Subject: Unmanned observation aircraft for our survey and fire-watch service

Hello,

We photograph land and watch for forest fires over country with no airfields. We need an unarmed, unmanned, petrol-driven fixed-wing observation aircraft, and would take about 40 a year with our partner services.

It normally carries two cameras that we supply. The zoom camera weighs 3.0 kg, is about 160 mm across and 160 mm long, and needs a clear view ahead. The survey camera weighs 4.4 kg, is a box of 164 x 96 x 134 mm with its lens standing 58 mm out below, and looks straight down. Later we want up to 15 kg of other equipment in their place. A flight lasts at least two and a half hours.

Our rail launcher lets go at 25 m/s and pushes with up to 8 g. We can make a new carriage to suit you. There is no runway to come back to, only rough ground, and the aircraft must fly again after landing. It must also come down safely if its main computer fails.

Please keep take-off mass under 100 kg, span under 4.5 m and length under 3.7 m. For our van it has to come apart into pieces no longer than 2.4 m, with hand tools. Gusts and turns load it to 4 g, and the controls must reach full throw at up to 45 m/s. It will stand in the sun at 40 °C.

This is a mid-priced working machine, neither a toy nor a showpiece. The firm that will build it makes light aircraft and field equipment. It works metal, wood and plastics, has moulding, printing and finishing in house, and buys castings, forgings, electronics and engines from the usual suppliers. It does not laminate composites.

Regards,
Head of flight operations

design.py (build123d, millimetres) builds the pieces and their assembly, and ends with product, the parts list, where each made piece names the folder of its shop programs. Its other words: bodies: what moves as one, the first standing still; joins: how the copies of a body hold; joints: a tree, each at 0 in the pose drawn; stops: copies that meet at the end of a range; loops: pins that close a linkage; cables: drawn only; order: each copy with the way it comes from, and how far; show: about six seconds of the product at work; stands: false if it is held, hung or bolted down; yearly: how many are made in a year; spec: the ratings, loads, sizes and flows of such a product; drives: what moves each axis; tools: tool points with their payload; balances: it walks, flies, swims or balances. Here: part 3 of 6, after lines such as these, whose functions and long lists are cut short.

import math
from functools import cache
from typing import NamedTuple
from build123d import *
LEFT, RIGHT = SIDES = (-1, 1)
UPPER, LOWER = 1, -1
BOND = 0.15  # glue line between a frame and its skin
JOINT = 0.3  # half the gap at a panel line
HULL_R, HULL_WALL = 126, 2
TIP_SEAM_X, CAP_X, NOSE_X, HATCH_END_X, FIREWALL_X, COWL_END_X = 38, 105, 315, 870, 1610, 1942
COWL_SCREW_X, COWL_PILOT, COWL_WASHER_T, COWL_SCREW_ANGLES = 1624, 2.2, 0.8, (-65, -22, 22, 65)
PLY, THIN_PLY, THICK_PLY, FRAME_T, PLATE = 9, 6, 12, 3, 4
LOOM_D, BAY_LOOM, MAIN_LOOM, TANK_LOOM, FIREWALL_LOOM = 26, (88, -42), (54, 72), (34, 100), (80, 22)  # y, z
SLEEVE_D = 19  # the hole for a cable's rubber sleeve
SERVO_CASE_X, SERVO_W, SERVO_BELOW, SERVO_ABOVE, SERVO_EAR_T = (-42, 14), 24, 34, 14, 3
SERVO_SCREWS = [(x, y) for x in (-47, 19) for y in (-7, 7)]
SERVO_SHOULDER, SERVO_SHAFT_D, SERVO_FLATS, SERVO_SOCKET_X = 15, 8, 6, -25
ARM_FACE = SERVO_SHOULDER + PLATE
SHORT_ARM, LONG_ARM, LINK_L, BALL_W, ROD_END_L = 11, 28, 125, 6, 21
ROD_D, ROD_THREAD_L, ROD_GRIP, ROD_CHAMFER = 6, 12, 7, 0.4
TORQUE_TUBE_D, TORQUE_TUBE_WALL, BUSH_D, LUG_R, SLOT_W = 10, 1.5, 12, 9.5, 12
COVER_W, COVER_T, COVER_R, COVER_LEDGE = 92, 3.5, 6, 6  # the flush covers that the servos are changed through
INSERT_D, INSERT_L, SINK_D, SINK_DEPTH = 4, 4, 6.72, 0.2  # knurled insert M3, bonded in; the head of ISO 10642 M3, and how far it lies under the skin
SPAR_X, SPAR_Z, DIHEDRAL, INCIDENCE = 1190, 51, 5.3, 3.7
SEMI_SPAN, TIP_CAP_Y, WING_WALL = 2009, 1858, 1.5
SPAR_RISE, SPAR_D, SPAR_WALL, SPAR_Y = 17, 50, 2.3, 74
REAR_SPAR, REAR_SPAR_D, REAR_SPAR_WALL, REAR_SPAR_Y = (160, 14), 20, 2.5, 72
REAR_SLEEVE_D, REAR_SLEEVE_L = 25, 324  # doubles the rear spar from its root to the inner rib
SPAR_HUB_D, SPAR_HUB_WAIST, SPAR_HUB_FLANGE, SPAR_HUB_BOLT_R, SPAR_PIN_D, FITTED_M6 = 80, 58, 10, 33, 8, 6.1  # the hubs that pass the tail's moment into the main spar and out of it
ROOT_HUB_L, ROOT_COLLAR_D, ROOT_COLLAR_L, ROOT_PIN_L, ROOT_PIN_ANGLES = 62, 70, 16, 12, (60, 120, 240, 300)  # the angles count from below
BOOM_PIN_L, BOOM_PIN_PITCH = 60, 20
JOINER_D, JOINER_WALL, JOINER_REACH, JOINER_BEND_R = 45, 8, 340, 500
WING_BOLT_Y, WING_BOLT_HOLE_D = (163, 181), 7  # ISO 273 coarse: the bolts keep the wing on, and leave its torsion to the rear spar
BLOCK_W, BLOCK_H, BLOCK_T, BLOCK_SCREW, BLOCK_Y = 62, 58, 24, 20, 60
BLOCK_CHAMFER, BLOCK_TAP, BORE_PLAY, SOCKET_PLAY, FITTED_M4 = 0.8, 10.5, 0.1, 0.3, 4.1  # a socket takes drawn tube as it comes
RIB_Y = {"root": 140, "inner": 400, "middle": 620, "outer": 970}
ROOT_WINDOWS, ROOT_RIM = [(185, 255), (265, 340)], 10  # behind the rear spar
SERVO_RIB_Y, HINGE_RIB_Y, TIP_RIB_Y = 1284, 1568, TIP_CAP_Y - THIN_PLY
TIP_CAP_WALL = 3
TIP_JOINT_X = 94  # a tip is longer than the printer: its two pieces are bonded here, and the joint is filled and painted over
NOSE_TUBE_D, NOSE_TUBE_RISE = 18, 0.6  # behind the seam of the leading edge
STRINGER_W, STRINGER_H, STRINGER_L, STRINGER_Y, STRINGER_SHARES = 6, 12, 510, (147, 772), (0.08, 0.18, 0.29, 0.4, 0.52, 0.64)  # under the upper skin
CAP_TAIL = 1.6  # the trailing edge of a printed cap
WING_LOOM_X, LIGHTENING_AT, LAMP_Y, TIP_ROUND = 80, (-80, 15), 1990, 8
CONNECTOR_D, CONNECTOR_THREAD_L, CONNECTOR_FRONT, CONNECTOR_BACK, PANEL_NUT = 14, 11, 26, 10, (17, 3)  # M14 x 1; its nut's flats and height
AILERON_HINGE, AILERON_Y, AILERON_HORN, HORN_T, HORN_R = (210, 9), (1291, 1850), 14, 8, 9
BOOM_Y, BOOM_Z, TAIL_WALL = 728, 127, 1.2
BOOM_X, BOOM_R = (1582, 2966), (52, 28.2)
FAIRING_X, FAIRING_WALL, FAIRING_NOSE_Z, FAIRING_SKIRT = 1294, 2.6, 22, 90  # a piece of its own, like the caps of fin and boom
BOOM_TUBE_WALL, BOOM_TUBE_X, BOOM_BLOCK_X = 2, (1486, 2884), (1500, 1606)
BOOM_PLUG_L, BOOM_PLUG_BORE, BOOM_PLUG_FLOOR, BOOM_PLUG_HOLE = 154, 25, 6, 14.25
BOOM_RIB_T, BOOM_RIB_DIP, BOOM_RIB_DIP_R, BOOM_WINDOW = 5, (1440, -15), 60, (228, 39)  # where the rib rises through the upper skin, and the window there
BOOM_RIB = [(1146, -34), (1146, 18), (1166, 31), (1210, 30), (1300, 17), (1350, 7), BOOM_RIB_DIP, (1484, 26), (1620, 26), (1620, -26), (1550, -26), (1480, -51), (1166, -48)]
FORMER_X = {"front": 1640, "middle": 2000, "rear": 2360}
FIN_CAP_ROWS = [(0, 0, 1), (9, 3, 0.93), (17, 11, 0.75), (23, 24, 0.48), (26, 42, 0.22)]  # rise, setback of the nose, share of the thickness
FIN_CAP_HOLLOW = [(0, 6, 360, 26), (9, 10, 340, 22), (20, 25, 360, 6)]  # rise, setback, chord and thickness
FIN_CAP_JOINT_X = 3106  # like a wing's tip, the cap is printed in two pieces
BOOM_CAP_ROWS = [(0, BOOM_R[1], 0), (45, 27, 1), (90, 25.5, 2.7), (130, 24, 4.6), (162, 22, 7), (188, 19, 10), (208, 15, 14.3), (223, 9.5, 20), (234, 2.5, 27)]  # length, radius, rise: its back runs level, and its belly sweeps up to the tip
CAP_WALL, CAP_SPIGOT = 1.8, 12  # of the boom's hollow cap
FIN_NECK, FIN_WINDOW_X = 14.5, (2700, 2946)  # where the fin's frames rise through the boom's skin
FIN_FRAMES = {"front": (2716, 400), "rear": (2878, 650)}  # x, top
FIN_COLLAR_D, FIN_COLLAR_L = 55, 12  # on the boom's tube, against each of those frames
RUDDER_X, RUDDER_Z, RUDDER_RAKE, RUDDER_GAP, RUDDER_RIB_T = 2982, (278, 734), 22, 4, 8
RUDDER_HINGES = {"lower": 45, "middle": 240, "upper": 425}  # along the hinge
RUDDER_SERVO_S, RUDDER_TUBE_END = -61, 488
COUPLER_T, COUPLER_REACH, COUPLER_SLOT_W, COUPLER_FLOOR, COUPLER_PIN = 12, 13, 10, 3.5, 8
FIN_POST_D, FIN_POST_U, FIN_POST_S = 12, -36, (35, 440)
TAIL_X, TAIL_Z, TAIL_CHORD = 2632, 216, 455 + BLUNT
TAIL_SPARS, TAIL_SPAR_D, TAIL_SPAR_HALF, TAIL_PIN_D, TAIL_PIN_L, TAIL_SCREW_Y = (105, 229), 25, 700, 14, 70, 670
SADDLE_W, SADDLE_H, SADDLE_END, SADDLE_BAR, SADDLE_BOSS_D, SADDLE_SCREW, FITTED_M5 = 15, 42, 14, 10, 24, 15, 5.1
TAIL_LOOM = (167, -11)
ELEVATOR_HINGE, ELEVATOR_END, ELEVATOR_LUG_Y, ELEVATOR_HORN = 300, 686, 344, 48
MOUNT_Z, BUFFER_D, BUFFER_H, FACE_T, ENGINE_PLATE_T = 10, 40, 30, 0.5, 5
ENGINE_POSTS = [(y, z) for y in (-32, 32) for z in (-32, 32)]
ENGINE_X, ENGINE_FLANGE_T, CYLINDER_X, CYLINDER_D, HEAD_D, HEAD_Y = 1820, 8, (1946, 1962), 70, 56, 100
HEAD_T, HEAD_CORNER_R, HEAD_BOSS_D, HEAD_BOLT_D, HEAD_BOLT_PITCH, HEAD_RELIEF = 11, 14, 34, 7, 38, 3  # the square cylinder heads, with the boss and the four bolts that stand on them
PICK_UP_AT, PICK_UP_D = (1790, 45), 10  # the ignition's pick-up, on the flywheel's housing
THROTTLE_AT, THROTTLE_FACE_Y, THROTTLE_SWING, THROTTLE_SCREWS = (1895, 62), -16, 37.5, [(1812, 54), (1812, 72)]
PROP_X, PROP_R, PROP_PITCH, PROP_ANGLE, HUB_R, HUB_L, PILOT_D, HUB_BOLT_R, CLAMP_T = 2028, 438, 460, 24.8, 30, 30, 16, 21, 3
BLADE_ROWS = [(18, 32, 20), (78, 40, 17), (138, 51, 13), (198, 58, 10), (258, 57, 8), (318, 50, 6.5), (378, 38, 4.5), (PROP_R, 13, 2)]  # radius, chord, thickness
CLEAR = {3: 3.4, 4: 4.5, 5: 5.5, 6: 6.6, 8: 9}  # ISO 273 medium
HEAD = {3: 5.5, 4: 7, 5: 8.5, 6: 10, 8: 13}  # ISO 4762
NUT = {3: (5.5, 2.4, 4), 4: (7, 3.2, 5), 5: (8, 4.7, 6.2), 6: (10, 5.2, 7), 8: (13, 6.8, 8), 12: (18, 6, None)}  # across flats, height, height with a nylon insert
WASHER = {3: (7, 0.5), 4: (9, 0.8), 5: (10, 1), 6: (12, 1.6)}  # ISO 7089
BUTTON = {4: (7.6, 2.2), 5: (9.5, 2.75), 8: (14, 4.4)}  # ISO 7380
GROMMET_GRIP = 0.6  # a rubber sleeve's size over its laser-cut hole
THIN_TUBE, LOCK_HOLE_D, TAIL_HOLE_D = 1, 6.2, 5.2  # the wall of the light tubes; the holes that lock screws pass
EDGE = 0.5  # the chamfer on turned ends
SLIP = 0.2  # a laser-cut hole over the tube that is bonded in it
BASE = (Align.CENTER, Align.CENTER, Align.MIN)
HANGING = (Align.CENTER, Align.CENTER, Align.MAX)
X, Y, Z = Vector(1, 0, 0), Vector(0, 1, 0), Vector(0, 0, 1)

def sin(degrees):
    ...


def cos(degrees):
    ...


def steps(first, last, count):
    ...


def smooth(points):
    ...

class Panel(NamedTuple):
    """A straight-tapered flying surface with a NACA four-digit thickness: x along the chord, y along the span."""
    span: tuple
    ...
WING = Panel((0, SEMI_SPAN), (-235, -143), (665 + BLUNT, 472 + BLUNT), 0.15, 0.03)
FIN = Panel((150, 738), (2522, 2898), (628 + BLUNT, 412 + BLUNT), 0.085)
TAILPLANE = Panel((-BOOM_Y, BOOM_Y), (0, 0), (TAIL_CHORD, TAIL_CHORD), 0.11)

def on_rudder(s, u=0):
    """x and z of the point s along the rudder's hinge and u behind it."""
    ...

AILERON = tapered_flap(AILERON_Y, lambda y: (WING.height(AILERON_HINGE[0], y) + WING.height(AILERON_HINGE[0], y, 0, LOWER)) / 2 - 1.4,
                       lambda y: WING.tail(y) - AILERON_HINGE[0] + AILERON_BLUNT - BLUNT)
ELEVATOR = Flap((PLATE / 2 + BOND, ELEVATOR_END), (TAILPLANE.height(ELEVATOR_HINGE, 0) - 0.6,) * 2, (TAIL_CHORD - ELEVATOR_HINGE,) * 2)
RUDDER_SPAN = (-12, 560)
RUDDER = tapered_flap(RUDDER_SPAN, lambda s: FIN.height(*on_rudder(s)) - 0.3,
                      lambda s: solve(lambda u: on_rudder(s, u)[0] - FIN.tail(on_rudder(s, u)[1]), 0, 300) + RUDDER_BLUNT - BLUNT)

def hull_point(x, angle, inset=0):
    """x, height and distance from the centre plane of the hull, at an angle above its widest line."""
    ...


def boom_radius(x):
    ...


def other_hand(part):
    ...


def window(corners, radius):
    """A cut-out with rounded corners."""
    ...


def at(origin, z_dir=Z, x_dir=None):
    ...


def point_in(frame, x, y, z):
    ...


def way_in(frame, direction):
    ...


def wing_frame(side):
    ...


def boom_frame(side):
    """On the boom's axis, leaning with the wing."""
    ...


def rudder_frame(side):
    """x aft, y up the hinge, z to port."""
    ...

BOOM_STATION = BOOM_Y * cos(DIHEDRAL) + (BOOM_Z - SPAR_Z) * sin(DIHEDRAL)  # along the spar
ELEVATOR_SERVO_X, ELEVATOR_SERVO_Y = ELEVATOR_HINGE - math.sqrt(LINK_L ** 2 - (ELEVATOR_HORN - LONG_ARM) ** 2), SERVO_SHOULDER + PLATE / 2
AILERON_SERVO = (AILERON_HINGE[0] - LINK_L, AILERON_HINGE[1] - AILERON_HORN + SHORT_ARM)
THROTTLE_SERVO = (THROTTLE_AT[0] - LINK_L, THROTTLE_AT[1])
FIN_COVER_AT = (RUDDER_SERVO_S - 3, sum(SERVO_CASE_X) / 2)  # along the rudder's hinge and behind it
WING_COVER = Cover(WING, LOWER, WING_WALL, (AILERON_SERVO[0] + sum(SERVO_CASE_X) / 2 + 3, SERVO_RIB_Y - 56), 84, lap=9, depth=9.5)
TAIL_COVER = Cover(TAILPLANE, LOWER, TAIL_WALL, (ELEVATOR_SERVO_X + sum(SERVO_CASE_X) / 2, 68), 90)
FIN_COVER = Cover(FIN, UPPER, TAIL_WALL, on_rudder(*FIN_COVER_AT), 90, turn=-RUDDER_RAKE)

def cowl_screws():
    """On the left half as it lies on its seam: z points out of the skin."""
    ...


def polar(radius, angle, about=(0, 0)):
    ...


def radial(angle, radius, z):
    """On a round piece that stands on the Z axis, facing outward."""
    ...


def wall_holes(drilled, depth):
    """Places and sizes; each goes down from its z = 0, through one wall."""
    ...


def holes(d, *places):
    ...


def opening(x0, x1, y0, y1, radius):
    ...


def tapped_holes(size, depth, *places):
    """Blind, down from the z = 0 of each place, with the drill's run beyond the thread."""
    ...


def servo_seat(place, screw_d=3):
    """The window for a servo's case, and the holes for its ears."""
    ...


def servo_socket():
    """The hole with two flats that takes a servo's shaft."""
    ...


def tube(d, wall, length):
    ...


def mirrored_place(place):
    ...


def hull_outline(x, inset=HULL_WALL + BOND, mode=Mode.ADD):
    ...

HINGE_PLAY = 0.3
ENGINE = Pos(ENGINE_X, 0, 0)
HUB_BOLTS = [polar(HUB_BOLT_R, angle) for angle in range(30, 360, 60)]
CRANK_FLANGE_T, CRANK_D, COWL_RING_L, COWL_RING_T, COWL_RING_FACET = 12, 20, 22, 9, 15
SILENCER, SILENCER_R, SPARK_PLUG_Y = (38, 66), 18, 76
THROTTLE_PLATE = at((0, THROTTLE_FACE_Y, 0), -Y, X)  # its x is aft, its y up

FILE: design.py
def make_engine():
    """Opposed two-stroke twin with its generator, carburettor and silencer; x = 0 is the face of its flange."""
    nose = PROP_X - CRANK_FLANGE_T - 1 - ENGINE_X
    with BuildPart() as part:
        with BuildSketch(Plane.YZ):
            RectangleRounded(84, 84, 10)
            holes(CLEAR[6], *ENGINE_POSTS)
        extrude(amount=ENGINE_FLANGE_T)
        with BuildSketch():
            Polygon((-70, 0), (-70, 33), (0, 33), (0, 36), (nose - 38, 36), (nose - 30, 24), (nose, 14), (nose, 0), align=None)
        revolve(axis=Axis.X)
        for side, x in zip(SIDES, CYLINDER_X):
            barrel = at((x - ENGINE_X, 0, 0), Y * side, X)
            with BuildSketch(barrel * Pos(0, 0, HEAD_Y - HEAD_RELIEF)):
                RectangleRounded(HEAD_D, HEAD_D, HEAD_CORNER_R)
            extrude(amount=-HEAD_T)
            with Locations(barrel):
                Cylinder(HEAD_D / 2 - 1, HEAD_Y - HEAD_T, align=BASE)
                Cylinder(HEAD_BOSS_D / 2, HEAD_Y, align=BASE)
                with Locations(*[(0, 0, y) for y in range(42, HEAD_Y - HEAD_T - 2 * HEAD_RELIEF, 7)]):
                    Cylinder(CYLINDER_D / 2 - 0.5, 2.5, align=BASE)
                with Locations(*[(u * HEAD_BOLT_PITCH / 2, v * HEAD_BOLT_PITCH / 2, HEAD_Y) for u in SIDES for v in SIDES]):
                    Cylinder(HEAD_BOLT_D / 2, HEAD_RELIEF, align=HANGING)
            with Locations((x - ENGINE_X + 6, side * SPARK_PLUG_Y, 0)):
                Cylinder(6, 48, align=BASE)
        with Locations(at((PICK_UP_AT[0] - ENGINE_X, 0, 0), Y)):
            Cylinder(PICK_UP_D / 2, PICK_UP_AT[1], align=BASE)
        with Locations(at((30, *SILENCER), X)):
            Cylinder(SILENCER_R, 125, align=BASE)
        with Locations((CYLINDER_X[1] - ENGINE_X - 12, SILENCER[0] - 4, 0)):
            Cylinder(11, SILENCER[1], align=BASE)
        with Locations((THROTTLE_AT[0] - ENGINE_X, 0, 0)):
            Box(36, -2 * THROTTLE_FACE_Y, THROTTLE_AT[1] + 20, align=BASE)
            Cylinder(14, THROTTLE_AT[1] + 40, align=BASE)
        with Locations((-4, THROTTLE_FACE_Y + 7, 30)):
            Box(24, 14, 50, align=BASE)
        with Locations(ENGINE.inverse() * THROTTLE_PLATE):
            tapped_holes(4, 9, *THROTTLE_SCREWS)
            with Locations(THROTTLE_AT):
                Cylinder(4.03, 10.1, align=HANGING, mode=Mode.SUBTRACT)
        with Locations(at((nose, 0, 0), X)):
            Cylinder(CRANK_D / 2 + 0.03, 40.1, align=HANGING, mode=Mode.SUBTRACT)
    return part.part


def make_crankshaft():
    """The engine's shaft and flange; the propeller lies on z = 0."""
    with BuildPart() as part:
        Cylinder(HUB_R, CRANK_FLANGE_T, align=HANGING)
        Cylinder(CRANK_D / 2, CRANK_FLANGE_T + 41, align=HANGING)
        Cylinder(PILOT_D / 2 - 0.05, HUB_L, align=BASE)
        with Locations(*HUB_BOLTS):
            Hole(3)
        tapped_holes(5, 15, (0, 0, HUB_L))
    return part.part


def make_throttle_lever():
    face = PLATE + ARM_FACE
    with BuildPart() as part:
        with Locations((0, 0, face)):
            Cylinder(4, face + 10, align=HANGING)
        with BuildSketch(Plane.XY.offset(face)):
            with Locations((LONG_ARM / 2, 0)):
                SlotCenterToCenter(LONG_ARM, 10)
            holes(3, (LONG_ARM, 0))
        extrude(amount=-PLATE)
    return part.part


def make_throttle_plate():
    with BuildPart() as part:
        with BuildSketch():
            x0, x1 = THROTTLE_SERVO[0] + SERVO_SCREWS[0][0] - 7, THROTTLE_SCREWS[0][0] + 8
            with Locations(((x0 + x1) / 2, THROTTLE_SERVO[1] + 1)):
                RectangleRounded(x1 - x0, 38, 5)
            servo_seat(THROTTLE_SERVO)
            holes(CLEAR[4], *THROTTLE_SCREWS)
        extrude(amount=PLATE)
    return part.part


def cowl_screw_places():
    """All eight, in the aircraft's frame."""
    left = [Rot(X=90) * screw for screw in cowl_screws()]
    return left + [mirrored_place(place) for place in left]


def make_cowl_ring():
    with BuildPart() as part:
        ends = (FIREWALL_X + FACE_T, FIREWALL_X + FACE_T + COWL_RING_L)
        for x in ends:
            with BuildSketch(Plane.YZ.offset(x)):
                hull_outline(x)
        loft()
        for x in ends:
            with BuildSketch(Plane.YZ.offset(x)):
                Polygon(*[(p.Z, p.Y) for p in (hull_point(x, angle, HULL_WALL + COWL_RING_T) for angle in range(0, 360, COWL_RING_FACET))], align=None)
        loft(mode=Mode.SUBTRACT)
        with Locations(*cowl_screw_places()):
            Cylinder(COWL_PILOT / 2, 14, align=HANGING, mode=Mode.SUBTRACT)
    return part.part


def blade_section(radius, chord, thickness):
    angle = min(45, math.degrees(math.atan2(PROP_PITCH, 2 * math.pi * radius)))
    foil = Panel((0, 1), (-0.45 * chord,) * 2, (chord, chord), thickness / chord, 0.02)
    return at((radius, 0, HUB_L / 2), X, (0, -cos(angle), sin(angle))) * foil.outline(0, 0, 0.8)


def make_propeller():
    with BuildPart() as part:
        Cylinder(HUB_R, HUB_L, align=BASE)
        for turn in (Rot(Z=0), Rot(Z=180)):
            loft([turn * blade_section(*row) for row in BLADE_ROWS])
        Hole(PILOT_D / 2)
        with Locations(*HUB_BOLTS):
            Hole(3.2)
    return part.part


def make_clamp_plate():
    with BuildPart() as part:
        with BuildSketch():
            Circle(HUB_R)
            holes(CLEAR[6], *HUB_BOLTS)
            holes(PILOT_D, (0, 0))
        extrude(amount=CLAMP_T)
    return part.part


HUB_CAP_L, HUB_CAP_ROUND, HUB_CAP_RECESS, HUB_CAP_SEAT, HUB_CAP_SINK_D = 26, 20, (27, 7), 20, 10


def make_hub_cap():
    with BuildPart() as part:
        Cylinder(HUB_R, HUB_CAP_L, align=BASE)
        fillet(part.edges().sort_by(Axis.Z)[-1], HUB_CAP_ROUND)
        Cylinder(*HUB_CAP_RECESS, align=BASE, mode=Mode.SUBTRACT)
        with Locations((0, 0, HUB_CAP_L)):
            CounterBoreHole(CLEAR[5] / 2, HUB_CAP_SINK_D / 2, HUB_CAP_L - HUB_CAP_SEAT)
    return part.part


# ---------------------------------------------------------------- Servos and linkages

@cache
def make_servo_case():
    """Its ears lie on z = 0, and its shaft is the Z axis."""
    with BuildPart() as part:
        with BuildSketch(Plane.XY.offset(-SERVO_BELOW)):
            with Locations((sum(SERVO_CASE_X) / 2, 0)):
                RectangleRounded(SERVO_CASE_X[1] - SERVO_CASE_X[0], SERVO_W, 3)
        extrude(amount=SERVO_BELOW + SERVO_ABOVE)
        with BuildSketch():
            with Locations((sum(SERVO_CASE_X) / 2, 0)):
                RectangleRounded(SERVO_CASE_X[1] - SERVO_CASE_X[0] + 20, SERVO_W, 3)
            holes(CLEAR[3], *SERVO_SCREWS)
        extrude(amount=SERVO_EAR_T)
        with Locations((SERVO_SOCKET_X, 0, -SERVO_BELOW)):
            Cylinder(5, 6, align=HANGING)
        with Locations((0, 0, SERVO_ABOVE)):
            Cylinder(SERVO_SHAFT_D / 2 + 0.03, 10.1, align=HANGING, mode=Mode.SUBTRACT)
    return part.part


SERVO_SHAFT_END = ARM_FACE - 0.2


@cache
def make_servo_output():
    with BuildPart() as part:
        with Locations((0, 0, SERVO_SHOULDER)):
            Cylinder(SERVO_SHAFT_D / 2, SERVO_SHOULDER - SERVO_ABOVE + 10, align=HANGING)
            Cylinder(6, SERVO_SHOULDER - SERVO_ABOVE - 0.1, align=HANGING)
        with BuildSketch(Plane.XY.offset(SERVO_SHOULDER)):
            Circle(SERVO_SHAFT_D / 2)
            Rectangle(SERVO_SHAFT_D + 1, SERVO_FLATS, mode=Mode.INTERSECT)
        extrude(amount=SERVO_SHAFT_END - SERVO_SHOULDER)
        tapped_holes(4, 11, (0, 0, SERVO_SHAFT_END))
    return part.part


def lever_outline(length, hub_r, tip_r):
    """Two rounds and their tangents."""
    lean = math.degrees(math.acos((hub_r - tip_r) / length))
    Circle(hub_r)
    with Locations((length, 0)):
        Circle(tip_r)
    Polygon(polar(hub_r, -lean), polar(tip_r, -lean, (length, 0)), polar(tip_r, lean, (length, 0)), polar(hub_r, lean), align=None)
    holes(3, (length, 0))


def arm(length):
    with BuildPart() as part:
        with BuildSketch():
            lever_outline(length, 8, 4.5)
            add(servo_socket(), mode=Mode.SUBTRACT)
        extrude(amount=PLATE)
    return part.part


@cache
def make_short_arm():
    return arm(SHORT_ARM)


@cache
def make_long_arm():
    return arm(LONG_ARM)


@cache
def make_rod_end():
    """Female, M3; the eye's axis is Y."""
    with BuildPart() as part:
        with Locations(Rot(X=90)):
            Cylinder(6, 4.5)
        with Locations((0, 0, -ROD_END_L)):
            Cylinder(3.25, ROD_END_L - 5, align=BASE)
        with BuildSketch(Plane.XY.offset(-ROD_END_L)):
            RegularPolygon(3.5, 6, major_radius=False)
        extrude(amount=3)
        with Locations((0, 0, -ROD_END_L)):
            Cylinder(1.5, 10, align=BASE, mode=Mode.SUBTRACT)
        Sphere(4, mode=Mode.SUBTRACT)
    return part.part


@cache
def make_rod_end_ball():
    with BuildPart() as part:
        Sphere(3.97)
        Box(8, BALL_W, 8, mode=Mode.INTERSECT)
        with Locations(Rot(X=90)):
            Hole(1.5)
    return part.part


ROD_L = LINK_L - 2 * (ROD_END_L - ROD_GRIP)


@cache
def make_pushrod():
    with BuildPart() as part:
        Cylinder(ROD_D / 2, ROD_L - 2 * ROD_THREAD_L)
        Cylinder(1.5, ROD_L)  # M3
        chamfer(part.edges().group_by(Axis.Z)[0] + part.edges().group_by(Axis.Z)[-1], ROD_CHAMFER)
    return part.part


@cache
def make_bush():
    """Flanged, 10 x 12 x 7."""
    with BuildPart() as part:
        Cylinder(9, 1, align=BASE)
        Cylinder(BUSH_D / 2, 6, align=HANGING)
        Hole(TORQUE_TUBE_D / 2 + 0.03)
    return part.part


@cache
def make_connector():
    """A socket with its plug. Its flange lies behind the panel at z = 0, and a nut in front clamps it there."""
    with BuildPart() as part:
        Cylinder(10, 2, align=HANGING)
        Cylinder(6, CONNECTOR_BACK, align=HANGING)
        Cylinder(CONNECTOR_D / 2, CONNECTOR_THREAD_L, align=BASE)
        Cylinder(6.25, CONNECTOR_FRONT, align=BASE)
    return part.part


@cache
def make_panel_nut():
    with BuildPart() as part:
        with BuildSketch():
            RegularPolygon(PANEL_NUT[0] / 2, 6, major_radius=False)
            holes(CONNECTOR_D, (0, 0))
        extrude(amount=PANEL_NUT[1])
    return part.part


@cache
def make_cable_sleeve(bores=((0, 0, SLEEVE_D - 3),), grip=GROMMET_GRIP):
    """Its flange lies on z = 0."""
    with BuildPart() as part:
        Cylinder(SLEEVE_D / 2 + 1.5, 1.5, align=BASE)
        Cylinder((SLEEVE_D + grip) / 2, 13, align=HANGING)
        for x, y, d in bores:
            with Locations((x, y)):
                Hole(d / 2)
    return part.part


@cache
def make_edge_guard(d, sheet):
    """Snaps into a hole of the size d in sheet metal; its flange lies on z = 0."""
    with BuildPart() as part:
        Cylinder(d / 2 + 1.5, 1.5, align=BASE)
        Cylinder(d / 2, sheet, align=HANGING)
        with Locations((0, 0, -sheet)):
            Cone(d / 2 - 0.5, d / 2 + 0.7, 1.5, align=HANGING)
        Hole(d / 2 - 1.5)
    return part.part


def servo_cover(cover):
    with BuildPart() as part:
        with BuildSketch(Plane.XY.offset(-COVER_T)):
            RectangleRounded(COVER_W - 4 * JOINT, cover.length - 4 * JOINT, COVER_R - 2 * JOINT)
        extrude(amount=2 * COVER_T)
        add(cover.under(0), mode=Mode.INTERSECT)
        with Locations(*cover.screws):
            Hole(CLEAR[3] / 2)
        with Locations(*[screw * Pos(0, 0, 1) for screw in cover.screws]):
            Cone(1.5, SINK_D / 2 + 1, SINK_D / 2 - 0.5, align=HANGING, mode=Mode.SUBTRACT)
    return part.part


def cover_frame(cover):
    """Bonded behind the skin, round the window; the cover is screwed to four inserts in its ledge."""
    with BuildPart() as part:
        with BuildSketch(Plane.XY.offset(-cover.depth)):
            RectangleRounded(COVER_W + 2 * cover.lap, cover.length + 2 * cover.lap, COVER_R + cover.lap)
            Rectangle(COVER_W - 2 * COVER_LEDGE, cover.length - 2 * COVER_LEDGE, mode=Mode.SUBTRACT)
            with Locations(*cover.corners(COVER_LEDGE)):
                Circle(INSERT_D + 1)
            holes(INSERT_D, *cover.corners(COVER_LEDGE))
        extrude(amount=cover.depth)
        add(cover.under(cover.wall + BOND), mode=Mode.INTERSECT)
        with BuildSketch(Plane.XY.offset(-COVER_T)):
            RectangleRounded(COVER_W, cover.length, COVER_R)
        extrude(amount=COVER_T, mode=Mode.SUBTRACT)
    return part.part


@cache
def make_left_wing_cover():
    return servo_cover(WING_COVER)


@cache
def make_left_wing_cover_frame():
    return cover_frame(WING_COVER)


def make_right_wing_cover():
    return other_hand(make_left_wing_cover())


def make_right_wing_cover_frame():
    return other_hand(make_left_wing_cover_frame())


@cache
def make_right_fin_cover():
    return servo_cover(FIN_COVER)


@cache
def make_right_fin_cover_frame():
    return cover_frame(FIN_COVER)


def make_left_fin_cover():
    return other_hand(make_right_fin_cover())


def make_left_fin_cover_frame():
    return other_hand(make_right_fin_cover_frame())


def make_tail_cover():
    return servo_cover(TAIL_COVER)


def make_tail_cover_frame():
    return cover_frame(TAIL_COVER)


@cache
def make_lamp():
    with BuildPart() as part:
        Cylinder(2.5, 8.6, align=BASE)
        fillet(part.edges().sort_by(Axis.Z)[-1], 2.4)
        Cylinder(2.9, 1, align=BASE)
        Box(3, 0.5, 4, align=HANGING)
    return part.part


# ---------------------------------------------------------------- Wing

WING_INSET = WING_WALL + BOND
TAIL_INSET = TAIL_WALL + BOND
WING_END = TIP_CAP_Y + THIN_PLY
AILERON_RIB_Y = {"inner": AILERON_Y[0], "middle": HINGE_RIB_Y - THIN_PLY - 4, "outer": AILERON_Y[1] - THIN_PLY}
AILERON_TUBE_Y = (SERVO_RIB_Y - ARM_FACE, TIP_CAP_Y)
BOOM_RIB_LOOM, SERVO_RIB_LOOM, TIP_LOOM_D = (SPAR_X + WING_LOOM_X, -12), (WING_LOOM_X, 33), 40
ROOT_HUB_Y, SPAR_HUB_BOLTS = RIB_Y["root"] + PLATE, [polar(SPAR_HUB_BOLT_R, angle) for angle in range(30, 360, 60)]
ROOT_HUB, BOOM_HUB = Pos(0, 0, ROOT_HUB_Y - SPAR_Y), Pos(0, 0, BOOM_STATION - BLOCK_W / 2 - SPAR_Y)  # on the main spar, whose x points down
FAIRING_ON_BED = Rot(Y=45) * Pos(-BOOM_X[0], 0, 0)  # it leans from corner to corner of the resin printer


def section_at(face, y):
    """A section that is drawn in XY, stood up across the span."""
    return Pos(0, y, 0) * Rot(X=90) * face


def nose_tube_at(y):
    return WING.nose(y) + WING_INSET + NOSE_TUBE_D / 2, y, NOSE_TUBE_RISE


def stringer_at(y, share):
    """On a stringer's middle, with x out through the upper skin and z along the span."""
    def top(y, inset=WING_INSET):
        x, z = WING.point(y, math.sqrt(share), inset)
        return Vector(x, y, z)
    along = (top(y + 1) - top(y)).normalized()
    out = along.cross(top(y, 0) - top(y)).cross(along)
    return at(top(y), along, out) * Pos(-STRINGER_H / 2, 0, 0)


def wing_rib_outline(y, inset=WING_INSET, lightening_d=30):
    add(WING.outline(y, inset))
    holes(SPAR_D + SLIP, (0, SPAR_RISE))
    holes(REAR_SPAR_D + SLIP, REAR_SPAR)
    holes(lightening_d, LIGHTENING_AT)
    if y < WING_END:
        x, _, z = nose_tube_at(y)
        holes(NOSE_TUBE_D + SLIP, (x, z))
        split(bisect_by=Plane((x, 0, 0), z_dir=X))


def hinge_lug(x, z, clear):
    """Cuts a rib off ahead of a control surface's nose, and runs a lug out to the hinge."""
    split(bisect_by=Plane((x - clear, 0, 0), z_dir=-X))
    with Locations((x, z)):
        Circle(LUG_R)
        Rectangle(clear + 1, 13, align=(Align.MAX, Align.CENTER))
    holes(BUSH_D + 0.1, (x, z))


def wing_rib(y):
    with BuildPart() as part:
        with BuildSketch():
            wing_rib_outline(y + THIN_PLY)
            holes(LOOM_D, (WING_LOOM_X, SPAR_RISE))
            for stringer in (stringer_at(y + THIN_PLY / 2, share) for share in STRINGER_SHARES):
                out = way_in(stringer, X)
                with Locations(Pos(stringer.position.X, stringer.position.Z) * Rot(Z=math.degrees(math.atan2(out.Z, out.X))) * Pos(1 - SLIP, 0)):
                    Rectangle(STRINGER_H + 2, STRINGER_W + 2 * SOCKET_PLAY, mode=Mode.SUBTRACT)
            with Locations((REAR_SPAR[0] + 62, 10)):
                SlotOverall(60, 18, rotation=-2, mode=Mode.SUBTRACT)
        extrude(amount=THIN_PLY)
    return part.part


@cache
def make_root_rib():
    """A lever: it turns the main spar's torsion, 650 N m at a landing of 8 g, into 4.1 kN on each spar, which the fuselage's frames take."""
    y = RIB_Y["root"] + PLATE
    with BuildPart() as part:
        with BuildSketch():
            wing_rib_outline(y, lightening_d=SLEEVE_D)
            holes(REAR_SLEEVE_D + SLIP, REAR_SPAR)
            holes(FITTED_M6, *[(v, SPAR_RISE + u) for u, v in SPAR_HUB_BOLTS])
            holes(CONNECTOR_D + 0.1, (WING_LOOM_X, SPAR_RISE))
            for span in ROOT_WINDOWS:
                add(window([(x, face * WING.height(x, y, ROOT_RIM, face)) for face in (LOWER, UPPER) for x in span[::-face]], 3), mode=Mode.SUBTRACT)
        extrude(amount=PLATE)
    return part.part


@cache
def make_inner_rib():
    return wing_rib(RIB_Y["inner"])


@cache
def make_middle_rib():
    return wing_rib(RIB_Y["middle"])


@cache
def make_outer_rib():
    return wing_rib(RIB_Y["outer"])


@cache
def make_aileron_servo_rib():
    with BuildPart() as part:
        with BuildSketch():
            wing_rib_outline(SERVO_RIB_Y + PLATE)
            servo_seat(AILERON_SERVO)
            holes(BUSH_D, AILERON_HINGE)
            holes(SLEEVE_D, SERVO_RIB_LOOM)
        extrude(amount=PLATE)
    return part.part


@cache
def make_aileron_hinge_rib():
    with BuildPart() as part:
        with BuildSketch():
            wing_rib_outline(HINGE_RIB_Y + THIN_PLY)
            holes(TIP_LOOM_D, (WING_LOOM_X, SPAR_RISE - 2))
            hinge_lug(*AILERON_HINGE, AILERON.radii[0] + 1)
        extrude(amount=THIN_PLY)
    return part.part


@cache
def make_tip_rib():
    with BuildPart() as part:
        with BuildSketch():
            wing_rib_outline(TIP_CAP_Y)
            holes(TIP_LOOM_D, (WING_LOOM_X, SPAR_RISE - 2))
            holes(BUSH_D + 0.1, AILERON_HINGE)
        extrude(amount=THIN_PLY)
    return part.part


@cache
def make_tip_spigot():
    """Bonded to the tip rib; the cap is bonded over it."""
    with BuildPart() as part:
        with BuildSketch():
            wing_rib_outline(WING_END, TIP_CAP_WALL + BOND / 2)
            holes(TIP_LOOM_D, (WING_LOOM_X, SPAR_RISE - 2))
        extrude(amount=THIN_PLY)
    return part.part


def root_pins(radius):
    """They end in the spar's wall, clear of the joiner."""
    return [radial(angle, radius, ROOT_HUB_L - ROOT_COLLAR_L / 2) for angle in ROOT_PIN_ANGLES]


def boom_pins(radius, angles=(90, 270)):
    """They cross the spar where bending doesn't strain it."""
    return [radial(angle, radius, (BLOCK_W + side * BOOM_PIN_PITCH) / 2) for side in SIDES for angle in angles]


def root_hub_holes(bolt_r=SPAR_HUB_WAIST / 2, pin_r=ROOT_COLLAR_D / 2):
    return [(radial(0, bolt_r, y - ROOT_HUB_Y), WING_BOLT_HOLE_D) for y in WING_BOLT_Y] + [(place, SPAR_PIN_D) for place in root_pins(pin_r)]


def boom_hub_holes(radius=SPAR_HUB_WAIST / 2):
    return [(place, SPAR_PIN_D) for place in boom_pins(radius)]


def main_spar_holes():
    return [(hub * place, d) for hub, drilled in ((ROOT_HUB, root_hub_holes(SPAR_D / 2, SPAR_D / 2)), (BOOM_HUB, boom_hub_holes(SPAR_D / 2))) for place, d in drilled]


def spar_hub(length, end_d, end_l, drilled):
    """Bonded on the main spar, where the glue bears 2.7 MPa at most, and pinned to it as well. Its flange is on z = 0, and tapped for a rib."""
    with BuildPart() as part:
        Cylinder(SPAR_HUB_D / 2, SPAR_HUB_FLANGE, align=BASE)
        Cylinder(SPAR_HUB_WAIST / 2, length, align=BASE)
        with Locations((0, 0, length)):
            Cylinder(end_d / 2, end_l, align=HANGING)
        Hole((SPAR_D + SLIP) / 2)
        chamfer(part.edges().filter_by(GeomType.CIRCLE).sort_by(SortBy.RADIUS)[:2], BLOCK_CHAMFER)
        with Locations(*SPAR_HUB_BOLTS):
            Cylinder(3, length if end_d == SPAR_HUB_D else SPAR_HUB_FLANGE, align=BASE, mode=Mode.SUBTRACT)  # M6
        wall_holes(drilled, SPAR_D / 2)
    return part.part


@cache
def make_root_hub():
    return spar_hub(ROOT_HUB_L, ROOT_COLLAR_D, ROOT_COLLAR_L, root_hub_holes())


@cache
def make_boom_hub():
    """Between the two ribs of a boom, with a flange for each."""
    return spar_hub(BLOCK_W, SPAR_HUB_D, SPAR_HUB_FLANGE, boom_hub_holes())


@cache
def make_main_spar():
    with BuildPart() as part:
        add(tube(SPAR_D, SPAR_WALL, WING_END - SPAR_Y))
        wall_holes(main_spar_holes(), SPAR_D / 4)
    return part.part


@cache
def make_rear_spar():
    return tube(REAR_SPAR_D, REAR_SPAR_WALL, WING_END - REAR_SPAR_Y)


@cache
def make_rear_spar_sleeve():
    return tube(REAR_SLEEVE_D, (REAR_SLEEVE_D - REAR_SPAR_D - SLIP) / 2, REAR_SLEEVE_L)


@cache
def make_nose_tube():
    """Both skins are bonded to it, either side of their seam."""
    return tube(NOSE_TUBE_D, THIN_TUBE, TIP_CAP_Y - RIB_Y["root"])


@cache
def make_stringer():
    with BuildPart() as part:
        Box(STRINGER_H, STRINGER_W, STRINGER_L, align=BASE)
    return part.part

@cache
def make_boom_rib():
    """Two of them carry a boom's blocks, and are bolted to the hub on the main spar; y = 0 is the boom's axis."""
    def on_rib(x, z):
        point = point_in(boom_frame(RIGHT).inverse() * wing_frame(RIGHT), x, BOOM_STATION, z)
        return point.X, point.Z
    with BuildPart() as part:
        with BuildSketch() as sketch:
            Polygon(*BOOM_RIB[::-1], align=None)
            fillet(sketch.vertices().filter_by(lambda v: v.X != BOOM_RIB_DIP[0]), 3)
            fillet(sketch.vertices().sort_by_distance(BOOM_RIB_DIP)[0], BOOM_RIB_DIP_R)
            holes(SPAR_D + SLIP, on_rib(0, SPAR_RISE))
            holes(REAR_SPAR_D + SLIP, on_rib(*REAR_SPAR))
            holes(FITTED_M6, *[on_rib(v, SPAR_RISE + u) for u, v in SPAR_HUB_BOLTS])
            holes(LOOM_D, BOOM_RIB_LOOM)
            holes(FITTED_M4, *[(x, side * BLOCK_SCREW) for x in BOOM_BLOCK_X for side in SIDES])
        extrude(amount=BOOM_RIB_T)
    return part.part


def lamp_place():
    return at((WING.nose(LAMP_Y) + TIP_CAP_WALL + 2.2, LAMP_Y, 0), -X)


def wing_tip(way):
    """What lies ahead of its joint (way -1), or behind it."""
    shoulder = SEMI_SPAN - TIP_ROUND
    with BuildPart() as part:
        loft([section_at(WING.outline(y, 0, CAP_TAIL, True), y) for y in (TIP_CAP_Y + JOINT, shoulder)])
        loft([section_at(WING.outline(shoulder, inset, CAP_TAIL, True), shoulder + out) for out, inset in ((0, 0), (3, 0.5), (6, 2.2), (TIP_ROUND, 4.2))])
        loft([section_at(WING.outline(y, TIP_CAP_WALL, 1), y) for y in (TIP_CAP_Y - 1, shoulder + 2)], mode=Mode.SUBTRACT)
        with Locations(lamp_place()):
            Cylinder(2.55, 10, align=BASE, mode=Mode.SUBTRACT)
        split(bisect_by=Plane((TIP_JOINT_X, 0, 0), z_dir=X * way))
    return part.part


@cache
def make_right_tip_cap():
    return wing_tip(-1)


def make_left_tip_cap():
    return other_hand(make_right_tip_cap())


@cache
def make_right_tip_tail():
    return wing_tip(1)


def make_left_tip_tail():
    return other_hand(make_right_tip_tail())


def fairing_section(x, inset):
    """In the boom's frame: round above, and a skirt that runs down into the wing."""
    swell = 1 - (1 - (x - FAIRING_X) / (BOOM_X[0] - FAIRING_X)) ** 2
    half, top = BOOM_R[0] * swell ** 0.7 - inset, FAIRING_NOSE_Z + (BOOM_R[0] - FAIRING_NOSE_Z) * swell ** 0.8 - inset
    widest = (FAIRING_NOSE_Z - 4) * (1 - swell) ** 2
    right = [(half * cos(a), widest + (top - widest if a > 0 else FAIRING_SKIRT + 2 * inset) * sin(a)) for a in (-54, -36, -18, -6, 10, 30, 50, 70)]
    line = smooth([(x, y, z) for y, z in right + [(0, top)] + [(-y, z) for y, z in right[::-1]]])
    return Face(Wire([line, Edge.make_line(line @ 1, line @ 0)]))


def under_wing_top():
    """All below the upper face of the right wing, about its boom, in the boom's frame; it lifts off the thin trailing edge."""
    sections = []
    for y in steps(BOOM_STATION - 70, BOOM_STATION + 70, 2):
        top = smooth([(x, y, z) for x, z in (WING.point(y, f, -0.1 - 1.6 * f ** 40) for f in steps(0.6, 1.02, 21))])
        sections.append(Wire([top, *Wire.make_polygon([top @ 1, top @ 1 - Z * 120, top @ 0 - Z * 180, top @ 0], close=False).edges()]))
    return boom_frame(RIGHT).inverse() * wing_frame(RIGHT) * Solid.make_loft(sections)


@cache
def make_right_boom_fairing():
    end = BOOM_X[0] - 2 * JOINT
    with BuildPart() as part:
        loft([FAIRING_ON_BED * fairing_section(FAIRING_X + (end - FAIRING_X) * s ** 1.5, 0) for s in steps(0.1, 1, 12)])
        loft([FAIRING_ON_BED * fairing_section(FAIRING_X + (end + 1 - FAIRING_X) * s ** 1.5, FAIRING_WALL) for s in steps(0.26, 1, 10)], mode=Mode.SUBTRACT)
        add(FAIRING_ON_BED * under_wing_top(), mode=Mode.SUBTRACT)
    return part.part


def make_left_boom_fairing():
    return other_hand(make_right_boom_fairing())


def flap_rib(flap, y):
    with BuildPart() as part:
        with BuildSketch():
            add(flap.outline(y + THIN_PLY, TAIL_INSET))
            holes(TORQUE_TUBE_D + SLIP, (0, 0))
        extrude(amount=THIN_PLY)
    return part.part


@cache
def make_inner_aileron_rib():
    return flap_rib(AILERON, AILERON_RIB_Y["inner"])


@cache
def make_middle_aileron_rib():
    return flap_rib(AILERON, AILERON_RIB_Y["middle"])


@cache
def make_outer_aileron_rib():
    return flap_rib(AILERON, AILERON_RIB_Y["outer"])


def torque_tube(length, pin=None):
    with BuildPart() as part:
        add(tube(TORQUE_TUBE_D, TORQUE_TUBE_WALL, length))
        if pin:
            with Locations(at((0, 0, pin), X)):
                Hole(1.5)
    return part.part


@cache
def make_aileron_tube():
    return torque_tube(AILERON_TUBE_Y[1] - AILERON_TUBE_Y[0], HORN_T / 2)


@cache
def make_aileron_horn():
    with BuildPart() as part:
        with BuildSketch():
            lever_outline(AILERON_HORN, HORN_R, 4.5)
            holes(TORQUE_TUBE_D + BORE_PLAY, (0, 0))
        extrude(amount=HORN_T)
        with Locations(at((0, 0, HORN_T / 2), Y)):
            Hole(1.5)
    return part.part


# ---------------------------------------------------------------- Booms, fins and tailplane

TAIL = Pos(TAIL_X, 0, TAIL_Z)
BOOM_PLUG_D = JOINER_D - 2 * BOOM_TUBE_WALL - SLIP
SADDLE_X = (FIN_FRAMES["front"][0] + FRAME_T, FIN_FRAMES["rear"][0])
SADDLE_SCREWS = [(0, TAIL_Z + side * SADDLE_SCREW) for side in SIDES]
FIN_LOOM_Z, FIN_LOOM_D = 184, 12
RUDDER_RIB_S = (RUDDER_HINGES["middle"] - THIN_PLY - HINGE_PLAY, RUDDER_HINGES["middle"] + THIN_PLY + 1 + HINGE_PLAY)  # either side of the middle bush, they locate the rudder
TAIL_END_RIB_Y = ELEVATOR_END + 2
ELEVATOR_RIB_Y = (ELEVATOR.span[0], ELEVATOR_LUG_Y - SLOT_W / 2 - THIN_PLY - 1, ELEVATOR_END - THIN_PLY)
COUPLER_S, COUPLER_BOLTS = RUDDER_SERVO_S + ARM_FACE, [(side * COUPLER_REACH, 0) for side in SIDES]
RUDDER_TUBE_S = (COUPLER_S + COUPLER_FLOOR, RUDDER_TUBE_END)
RUDDER_TUBE_PIN, SADDLE_PINS = COUPLER_S + COUPLER_PIN - RUDDER_TUBE_S[0], [TAIL_X + x - SADDLE_X[0] for x in TAIL_SPARS]


def boom_screws(radius):
    """From below, at both blocks."""
    return [radial(0, radius, x - BOOM_TUBE_X[0]) for x in BOOM_BLOCK_X]


@cache
def make_boom_tube():
    with BuildPart() as part:
        add(tube(JOINER_D, BOOM_TUBE_WALL, BOOM_TUBE_X[1] - BOOM_TUBE_X[0]))
        wall_holes([(place, LOCK_HOLE_D) for place in boom_screws(JOINER_D / 2)], JOINER_D / 2)
    return part.part


@cache
def make_boom_plug():
    """Bonded in the root of the boom's tube: it backs the wall in both blocks, gives the lock screws their thread, and carries the connector."""
    with BuildPart() as part:
        Cylinder(BOOM_PLUG_D / 2, BOOM_PLUG_L, align=BASE)
        chamfer(part.edges().filter_by(GeomType.CIRCLE), EDGE)
        Hole(BOOM_PLUG_HOLE / 2)
        with Locations((0, 0, BOOM_PLUG_L)):
            Hole(BOOM_PLUG_BORE / 2, BOOM_PLUG_L - BOOM_PLUG_FLOOR)
        wall_holes([(place, 6) for place in boom_screws(BOOM_PLUG_D / 2)], BOOM_PLUG_D / 2)  # M6
    return part.part


def former(x):
    with BuildPart() as part:
        with BuildSketch():
            Circle(boom_radius(x + THIN_PLY) - TAIL_INSET)
            holes(JOINER_D + SLIP, (0, 0))
        extrude(amount=THIN_PLY)
    return part.part


@cache
def make_front_former():
    return former(FORMER_X["front"])


@cache
def make_middle_former():
    return former(FORMER_X["middle"])


@cache
def make_rear_former():
    return former(FORMER_X["rear"])


@cache
def make_boom_cap():
    """The boom's slim, upturned end. Its spigot is bonded between the two skins."""
    spigot_r = BOOM_R[1] - TAIL_INSET + 0.05
    line = Edge.make_spline([Vector(row) for row in BOOM_CAP_ROWS])
    outside = [tuple(line @ share) for share in steps(0, 1, 24)]
    hollow = [(length, min(radius, spigot_r) - CAP_WALL, rise) for length, radius, rise in outside[:-2:3]]
    with BuildPart() as part:
        for rows, mode in ((outside, Mode.ADD), (hollow, Mode.SUBTRACT)):
            for length, radius, rise in rows:
                with BuildSketch(Plane.XY.offset(length)):
                    with Locations((0, rise)):
                        Circle(radius)
            loft(ruled=mode == Mode.SUBTRACT, mode=mode)
        with BuildSketch():
            Circle(spigot_r)
            holes(2 * (spigot_r - CAP_WALL), (0, 0))
        extrude(amount=-CAP_SPIGOT)
    return part.part


def fin_frame(x, top):
    """A ring on the boom's tube, a neck through the boom's skin, and a blade that fills the fin."""
    shoulder = BOOM_Z + boom_radius(x) + 8
    edge = [(min(FIN.height(x + dx, z, TAIL_INSET) for dx in (0, FRAME_T)), z) for z in steps(shoulder, top, 10)]
    with BuildPart() as part:
        with BuildSketch():
            with BuildLine():
                Polyline((0, BOOM_Z), (FIN_NECK - 1, BOOM_Z), (FIN_NECK - 1, shoulder - 7), edge[0])
                Spline(edge)
                Line(edge[-1], (0, top))
                mirror(about=Plane.YZ)
            make_face()
            with Locations((0, BOOM_Z)):
                Circle(boom_radius(x + FRAME_T) - TAIL_INSET)
            holes(JOINER_D + SLIP, (0, BOOM_Z))
            holes(FITTED_M5, *SADDLE_SCREWS)
            holes(FIN_LOOM_D, (0, FIN_LOOM_Z))
            holes(16, *[(0, z) for z in range(TAIL_Z + 60, top - 30, 45)])
        extrude(amount=FRAME_T)
    return part.part


@cache
def make_front_fin_frame():
    return fin_frame(*FIN_FRAMES["front"])


@cache
def make_rear_fin_frame():
    return fin_frame(*FIN_FRAMES["rear"])


@cache
def make_fin_collar():
    """Bonded to a fin frame's face and to the boom's tube: it passes the fin's side load into the tube."""
    return tube(FIN_COLLAR_D, (FIN_COLLAR_D - JOINER_D - SLIP) / 2, FIN_COLLAR_L)


def fin_rib(z, first=None, last=None):
    """A level rib, from x = first to x = last."""
    with BuildPart() as part:
        with BuildSketch():
            add(FIN.outline(z, TAIL_INSET, 4))
            add(FIN.outline(z + THIN_PLY, TAIL_INSET, 3), mode=Mode.INTERSECT)
            for x, way in ((first, X), (last, -X)):
                if x:
                    split(bisect_by=Plane((x, 0, 0), z_dir=way))
        extrude(amount=THIN_PLY)
    return part.part


FIN_RIB_Z = {"root": RUDDER_Z[0] - RUDDER_GAP - THIN_PLY, "middle": FIN_FRAMES["front"][1], "top": FIN.span[1] - THIN_PLY}


@cache
def make_fin_root_rib():
    return fin_rib(FIN_RIB_Z["root"], first=RUDDER_X + 10)


@cache
def make_fin_middle_rib():
    return fin_rib(FIN_RIB_Z["middle"], last=FIN_FRAMES["rear"][0])


@cache
def make_fin_top_rib():
    return fin_rib(FIN_RIB_Z["top"], last=on_rudder((FIN_RIB_Z["top"] - RUDDER_Z[0]) / cos(RUDDER_RAKE))[0] - 20)


def raked_outline(s, thickness, u0, u1):
    """The fin's inside, cut square to the rudder's hinge."""
    edge = [(u, min(FIN.height(*on_rudder(s + ds, u), TAIL_INSET) for ds in (0, thickness))) for u in steps(u0, u1, 6)]
    with BuildSketch() as sketch:
        with BuildLine():
            Spline(edge)
            Spline([(u, -half) for u, half in edge])
            for u, half in (edge[0], edge[-1]):
                Line((u, -half), (u, half))
        make_face()
    return sketch.face()


def rudder_hinge_rib(s):
    with BuildPart() as part:
        with BuildSketch():
            add(raked_outline(s, THIN_PLY, -110, 0))
            hinge_lug(0, 0, RUDDER.radii[0] + 2)
            holes(FIN_POST_D + SLIP, (FIN_POST_U, 0))
        extrude(amount=THIN_PLY)
    return part.part


@cache
def make_lower_hinge_rib():
    return rudder_hinge_rib(RUDDER_HINGES["lower"])


@cache
def make_middle_hinge_rib():
    return rudder_hinge_rib(RUDDER_HINGES["middle"])


@cache
def make_upper_hinge_rib():
    return rudder_hinge_rib(RUDDER_HINGES["upper"])


@cache
def make_fin_post():
    return tube(FIN_POST_D, THIN_TUBE, FIN_POST_S[1] - FIN_POST_S[0])


@cache
def make_rudder_servo_plate():
    """Bonded between the outer skin and the cover's frame, and open toward the cover, where the servo slides out."""
    def behind_cover(u, depth):
        return u, min(point_in(FIN_COVER.place, u - FIN_COVER_AT[1], RUDDER_SERVO_S - ds - FIN_COVER_AT[0], -depth).Z for ds in (0, PLATE))
    front, rear = (FIN_COVER_AT[1] + side * (COVER_W / 2 - COVER_LEDGE - 2 * JOINT) for side in SIDES)
    ledge, room = FIN_COVER.depth + BOND, COVER_T + 2 * JOINT
    with BuildPart() as part:
        with BuildSketch():
            add(raked_outline(RUDDER_SERVO_S - PLATE, PLATE, -72, 36))
            Polygon(*[behind_cover(*step) for step in ((-80, ledge), (front, ledge), (front, room), (rear, room), (rear, ledge), (40, ledge))], (40, 40), (-80, 40), align=None, mode=Mode.SUBTRACT)
            servo_seat((0, 0))
            opening(SERVO_CASE_X[0] - 0.3, SERVO_CASE_X[1] + 0.3, 0, SERVO_W, 2)
        extrude(amount=PLATE)
    return part.part


def yoke_outline(hub_r, hole_d):
    """A hub with a lug at each side."""
    for side in SIDES:
        lean = math.degrees(math.acos((hub_r - 4.5) / COUPLER_REACH))
        corners = [polar(hub_r, -lean), polar(4.5, -lean, (COUPLER_REACH, 0)), polar(4.5, lean, (COUPLER_REACH, 0)), polar(hub_r, lean)]
        Polygon(*[(side * x, side * y) for x, y in corners], align=None)
    Circle(hub_r)
    with Locations(*COUPLER_BOLTS):
        Circle(4.5)
    holes(hole_d, *COUPLER_BOLTS)


@cache
def make_rudder_driver():
    """Screwed on the servo's flats like an arm."""
    with BuildPart() as part:
        with BuildSketch():
            yoke_outline(HORN_R, 3)
            add(servo_socket(), mode=Mode.SUBTRACT)
        extrude(amount=PLATE)
    return part.part


@cache
def make_rudder_coupler():
    """Pinned to the rudder's tube and bolted to the driver, without play. When the servo is changed, the driver's screw leaves through the slot."""
    with BuildPart() as part:
        with BuildSketch():
            yoke_outline(HORN_R, CLEAR[3])
            holes(TORQUE_TUBE_D + BORE_PLAY, (0, 0))
        extrude(amount=COUPLER_T)
        Box(COUPLER_SLOT_W, 3 * HORN_R, COUPLER_FLOOR, align=BASE, mode=Mode.SUBTRACT)
        with Locations(at((0, 0, COUPLER_PIN), Y)):
            Hole(1.5)
    return part.part


@cache
def make_rudder_tube():
    return torque_tube(RUDDER_TUBE_S[1] - RUDDER_TUBE_S[0], RUDDER_TUBE_PIN)


def rudder_end_rib(z):
    """It fills the rudder from the level z up; x and z are the aircraft's, x from the foot of the hinge and z from that level."""
    upright = Pos(-RUDDER_X, 0, -z) * rudder_frame(0)
    with BuildPart() as part:
        loft([upright * section_at(RUDDER.outline(s, TAIL_INSET, 2.5), s) for s in steps(RUDDER_SPAN[0] - 10, RUDDER_SPAN[1] + 10, 4)])
        Box(1000, 100, RUDDER_RIB_T, align=BASE, mode=Mode.INTERSECT)
        with Locations(upright * Rot(X=90)):
            Cylinder((TORQUE_TUBE_D + 0.3) / 2, 1200, mode=Mode.SUBTRACT)
    return part.part


@cache
def make_lower_rudder_rib():
    return rudder_end_rib(RUDDER_Z[0])


@cache
def make_upper_rudder_rib():
    return rudder_end_rib(RUDDER_Z[1] - RUDDER_RIB_T)


@cache
def make_middle_rudder_rib():
    return flap_rib(RUDDER, RUDDER_RIB_S[1])


def fin_cap_section(rise, setback, share):
    z = FIN.span[1] + rise
    chord = FIN.tail(z) - FIN.nose(z) - setback
    return Panel((0, 1), (FIN.nose(z) + setback,) * 2, (chord, chord), FIN.thickness * share)


def fin_tip(way):
    """What lies ahead of its joint (way -1), or behind it."""
    with BuildPart() as part:
        loft([Pos(0, 0, FIN.span[1] + row[0]) * fin_cap_section(*row).outline(0, 0, CAP_TAIL, True) for row in FIN_CAP_ROWS])
        loft([Pos(FIN.nose(FIN.span[1] + rise) + setback, 0, FIN.span[1] + rise) * Panel((0, 1), (0, 0), (chord, chord), thickness / chord).outline(0, 0, 2)
              for rise, setback, chord, thickness in FIN_CAP_HOLLOW], ruled=True, mode=Mode.SUBTRACT)
        split(bisect_by=Plane((FIN_CAP_JOINT_X, 0, 0), z_dir=X * way))
    return part.part


@cache
def make_fin_cap():
    return fin_tip(-1)


@cache
def make_fin_cap_tail():
    return fin_tip(1)


SADDLE_L = SADDLE_X[1] - SADDLE_X[0]
TAIL_PIN_BODY, TAIL_PIN_SPIGOT, TAIL_PIN_BORE = TAIL_SPAR_D - 2 * THIN_TUBE - 0.3, TAIL_PIN_D - 0.04, (14, 60)
TAIL_PIN_SCREW = BOOM_Y - SADDLE_W / 2 - TAIL_SCREW_Y


def saddle_screws():
    """On the ends of the saddle, which lies along x."""
    return [at((x, side * SADDLE_SCREW, SADDLE_W / 2), X * way) for x, way in ((0, -1), (SADDLE_L, 1)) for side in SIDES]


@cache
def make_saddle():
    """Bonded and screwed between the fin's frames; its tall ends take the tailplane's end moment."""
    with BuildPart() as part:
        with BuildSketch():
            Rectangle(SADDLE_L, SADDLE_BAR, align=(Align.MIN, Align.CENTER))
            with Locations((SADDLE_END / 2, 0), (SADDLE_L - SADDLE_END / 2, 0)):
                Rectangle(SADDLE_END, SADDLE_H)
            with Locations(*[(x, 0) for x in SADDLE_PINS]):
                RectangleRounded(SADDLE_BOSS_D, SADDLE_BOSS_D, 6)
                Circle(TAIL_PIN_D / 2, mode=Mode.SUBTRACT)
        extrude(amount=SADDLE_W)
        with Locations(*saddle_screws()):
            Cylinder(2.5, SADDLE_END, align=HANGING, mode=Mode.SUBTRACT)
        with Locations(*[at((x, 0, SADDLE_W / 2), Y) for x in SADDLE_PINS]):
            Hole(1.5)
    return part.part


@cache
def make_tail_pin():
    """Bonded in the saddle. A spring pin, parallel to the lock screw's hole, clocks it."""
    with BuildPart() as part:
        Cylinder(TAIL_PIN_BODY / 2, TAIL_PIN_L, align=BASE)
        chamfer(part.edges().sort_by(Axis.Z)[-1], 2 * EDGE)
        Cylinder(TAIL_PIN_SPIGOT / 2, SADDLE_W, align=HANGING)
        chamfer(part.edges().sort_by(Axis.Z)[0], EDGE)
        with Locations((0, 0, TAIL_PIN_L)):
            Hole(TAIL_PIN_BORE[0] / 2, TAIL_PIN_BORE[1])
        with Locations(at((0, 0, TAIL_PIN_SCREW), X)):
            Cylinder(2.5, TAIL_PIN_BODY, align=BASE, mode=Mode.SUBTRACT)  # tapped M5
        with Locations(at((0, 0, -SADDLE_W / 2), X)):
            Hole(1.5)
    return part.part


@cache
def make_tail_spar():
    with BuildPart() as part:
        add(tube(TAIL_SPAR_D, THIN_TUBE, 2 * TAIL_SPAR_HALF))
        with Locations(*[at((TAIL_SPAR_D / 2, 0, TAIL_SPAR_HALF + side * TAIL_SCREW_Y), X) for side in SIDES]):
            Cylinder(TAIL_HOLE_D / 2, TAIL_SPAR_D / 2, align=HANGING, mode=Mode.SUBTRACT)
    return part.part


def tail_rib_outline():
    add(TAILPLANE.outline(0, TAIL_INSET, 4))
    holes(TAIL_SPAR_D + SLIP, *[(x, 0) for x in TAIL_SPARS])
    holes(22, (55, 0))


@cache
def make_tail_end_rib():
    with BuildPart() as part:
        with BuildSketch():
            tail_rib_outline()
            holes(CONNECTOR_D + 0.1, TAIL_LOOM)
            holes(BUSH_D + 0.1, (ELEVATOR_HINGE, 0))
        extrude(amount=THIN_PLY)
    return part.part


@cache
def make_tail_hinge_rib():
    with BuildPart() as part:
        with BuildSketch():
            tail_rib_outline()
            holes(28, (TAIL_LOOM[0], -2))
            hinge_lug(ELEVATOR_HINGE, 0, ELEVATOR.radii[0] + 2)
        extrude(amount=THIN_PLY)
    return part.part


def make_elevator_servo_rib():
    with BuildPart() as part:
        with BuildSketch():
            tail_rib_outline()
            servo_seat((ELEVATOR_SERVO_X, 0))
            split(bisect_by=Plane((ELEVATOR_HINGE - ELEVATOR.radii[0] - 4, 0, 0), z_dir=-X))
        extrude(amount=PLATE)
    return part.part


@cache
def make_elevator_rib():
    return flap_rib(ELEVATOR, 0)


def make_elevator_tube():
    return torque_tube(2 * (TAIL_END_RIB_Y + THIN_PLY))


def make_elevator_horn():
    """A rib between the elevator's halves, with a tab that is raked to clear the fixed skin."""
    with BuildPart() as part:
        with BuildSketch():
            add(ELEVATOR.outline(0, 0, 2))
            Polygon((2, 0), (2, -18), (-5, -ELEVATOR_HORN + 1), (4, -ELEVATOR_HORN - 3), (34, 0), align=None)
            with Locations((0, -ELEVATOR_HORN)):
                Circle(5.2)
            holes(3, (0, -ELEVATOR_HORN))
            holes(TORQUE_TUBE_D + SLIP, (0, 0))
        extrude(amount=PLATE)
    return part.part


# ---------------------------------------------------------------- Standard parts

@cache
def make_cap_screw(size, length):
    with BuildPart() as part:
        Cylinder(HEAD[size] / 2, size, align=BASE)
        Cylinder(size / 2, length, align=HANGING)
        with BuildSketch(Plane.XY.offset(size)):
            RegularPolygon(0.4 * size, 6, major_radius=False)
        extrude(amount=-size / 2, mode=Mode.SUBTRACT)
    return part.part


@cache
def make_hex_bolt(size, length):
    """ISO 4017: a spanner reaches it from the side."""
    with BuildPart() as part:
        with BuildSketch():
            RegularPolygon(NUT[size][0] / 2, 6, major_radius=False)
        extrude(amount=2 * size / 3)
        Cylinder(size / 2, length, align=HANGING)
    return part.part


@cache
def make_round_screw(size, length, head_d, head_h):
    """A button head, ISO 7380, or a tapping screw's pan head."""
    with BuildPart() as part:
        Cylinder(head_d / 2, head_h, align=BASE)
        fillet(part.edges().sort_by(Axis.Z)[-1], 0.75 * head_h)
        Cylinder(size / 2, length, align=HANGING)
    return part.part


@cache
def make_button_screw(length, size=4):
    return make_round_screw(size, length, *BUTTON[size])


@cache
def make_nut(size, lock=False):
    flats, height, lock_height = NUT[size]
    with BuildPart() as part:
        with BuildSketch():
            RegularPolygon(flats / 2, 6, major_radius=False)
        extrude(amount=height)
        Cylinder(0.47 * flats, lock_height if lock else height, align=BASE)
        Hole(size / 2)
    return part.part


@cache
def make_washer(size):
    return tube(WASHER[size][0], (WASHER[size][0] - size) / 2 - 0.03 * size, WASHER[size][1])


@cache
def make_cowl_washer():
    return tube(7, 2, COWL_WASHER_T)


@cache
def make_sunk_screw(length):
    """ISO 10642 M3."""
    with BuildPart() as part:
        Cone(1.5, SINK_D / 2, SINK_D / 2 - 1.5, align=HANGING)
        Cylinder(1.5, length, align=HANGING)
        with BuildSketch():
            RegularPolygon(1, 6, major_radius=False)
        extrude(amount=-1.1, mode=Mode.SUBTRACT)
    return part.part


@cache
def make_insert():
    with BuildPart() as part:
        Cylinder(INSERT_D / 2, INSERT_L, align=HANGING)
        Hole(1.5)
    return part.part
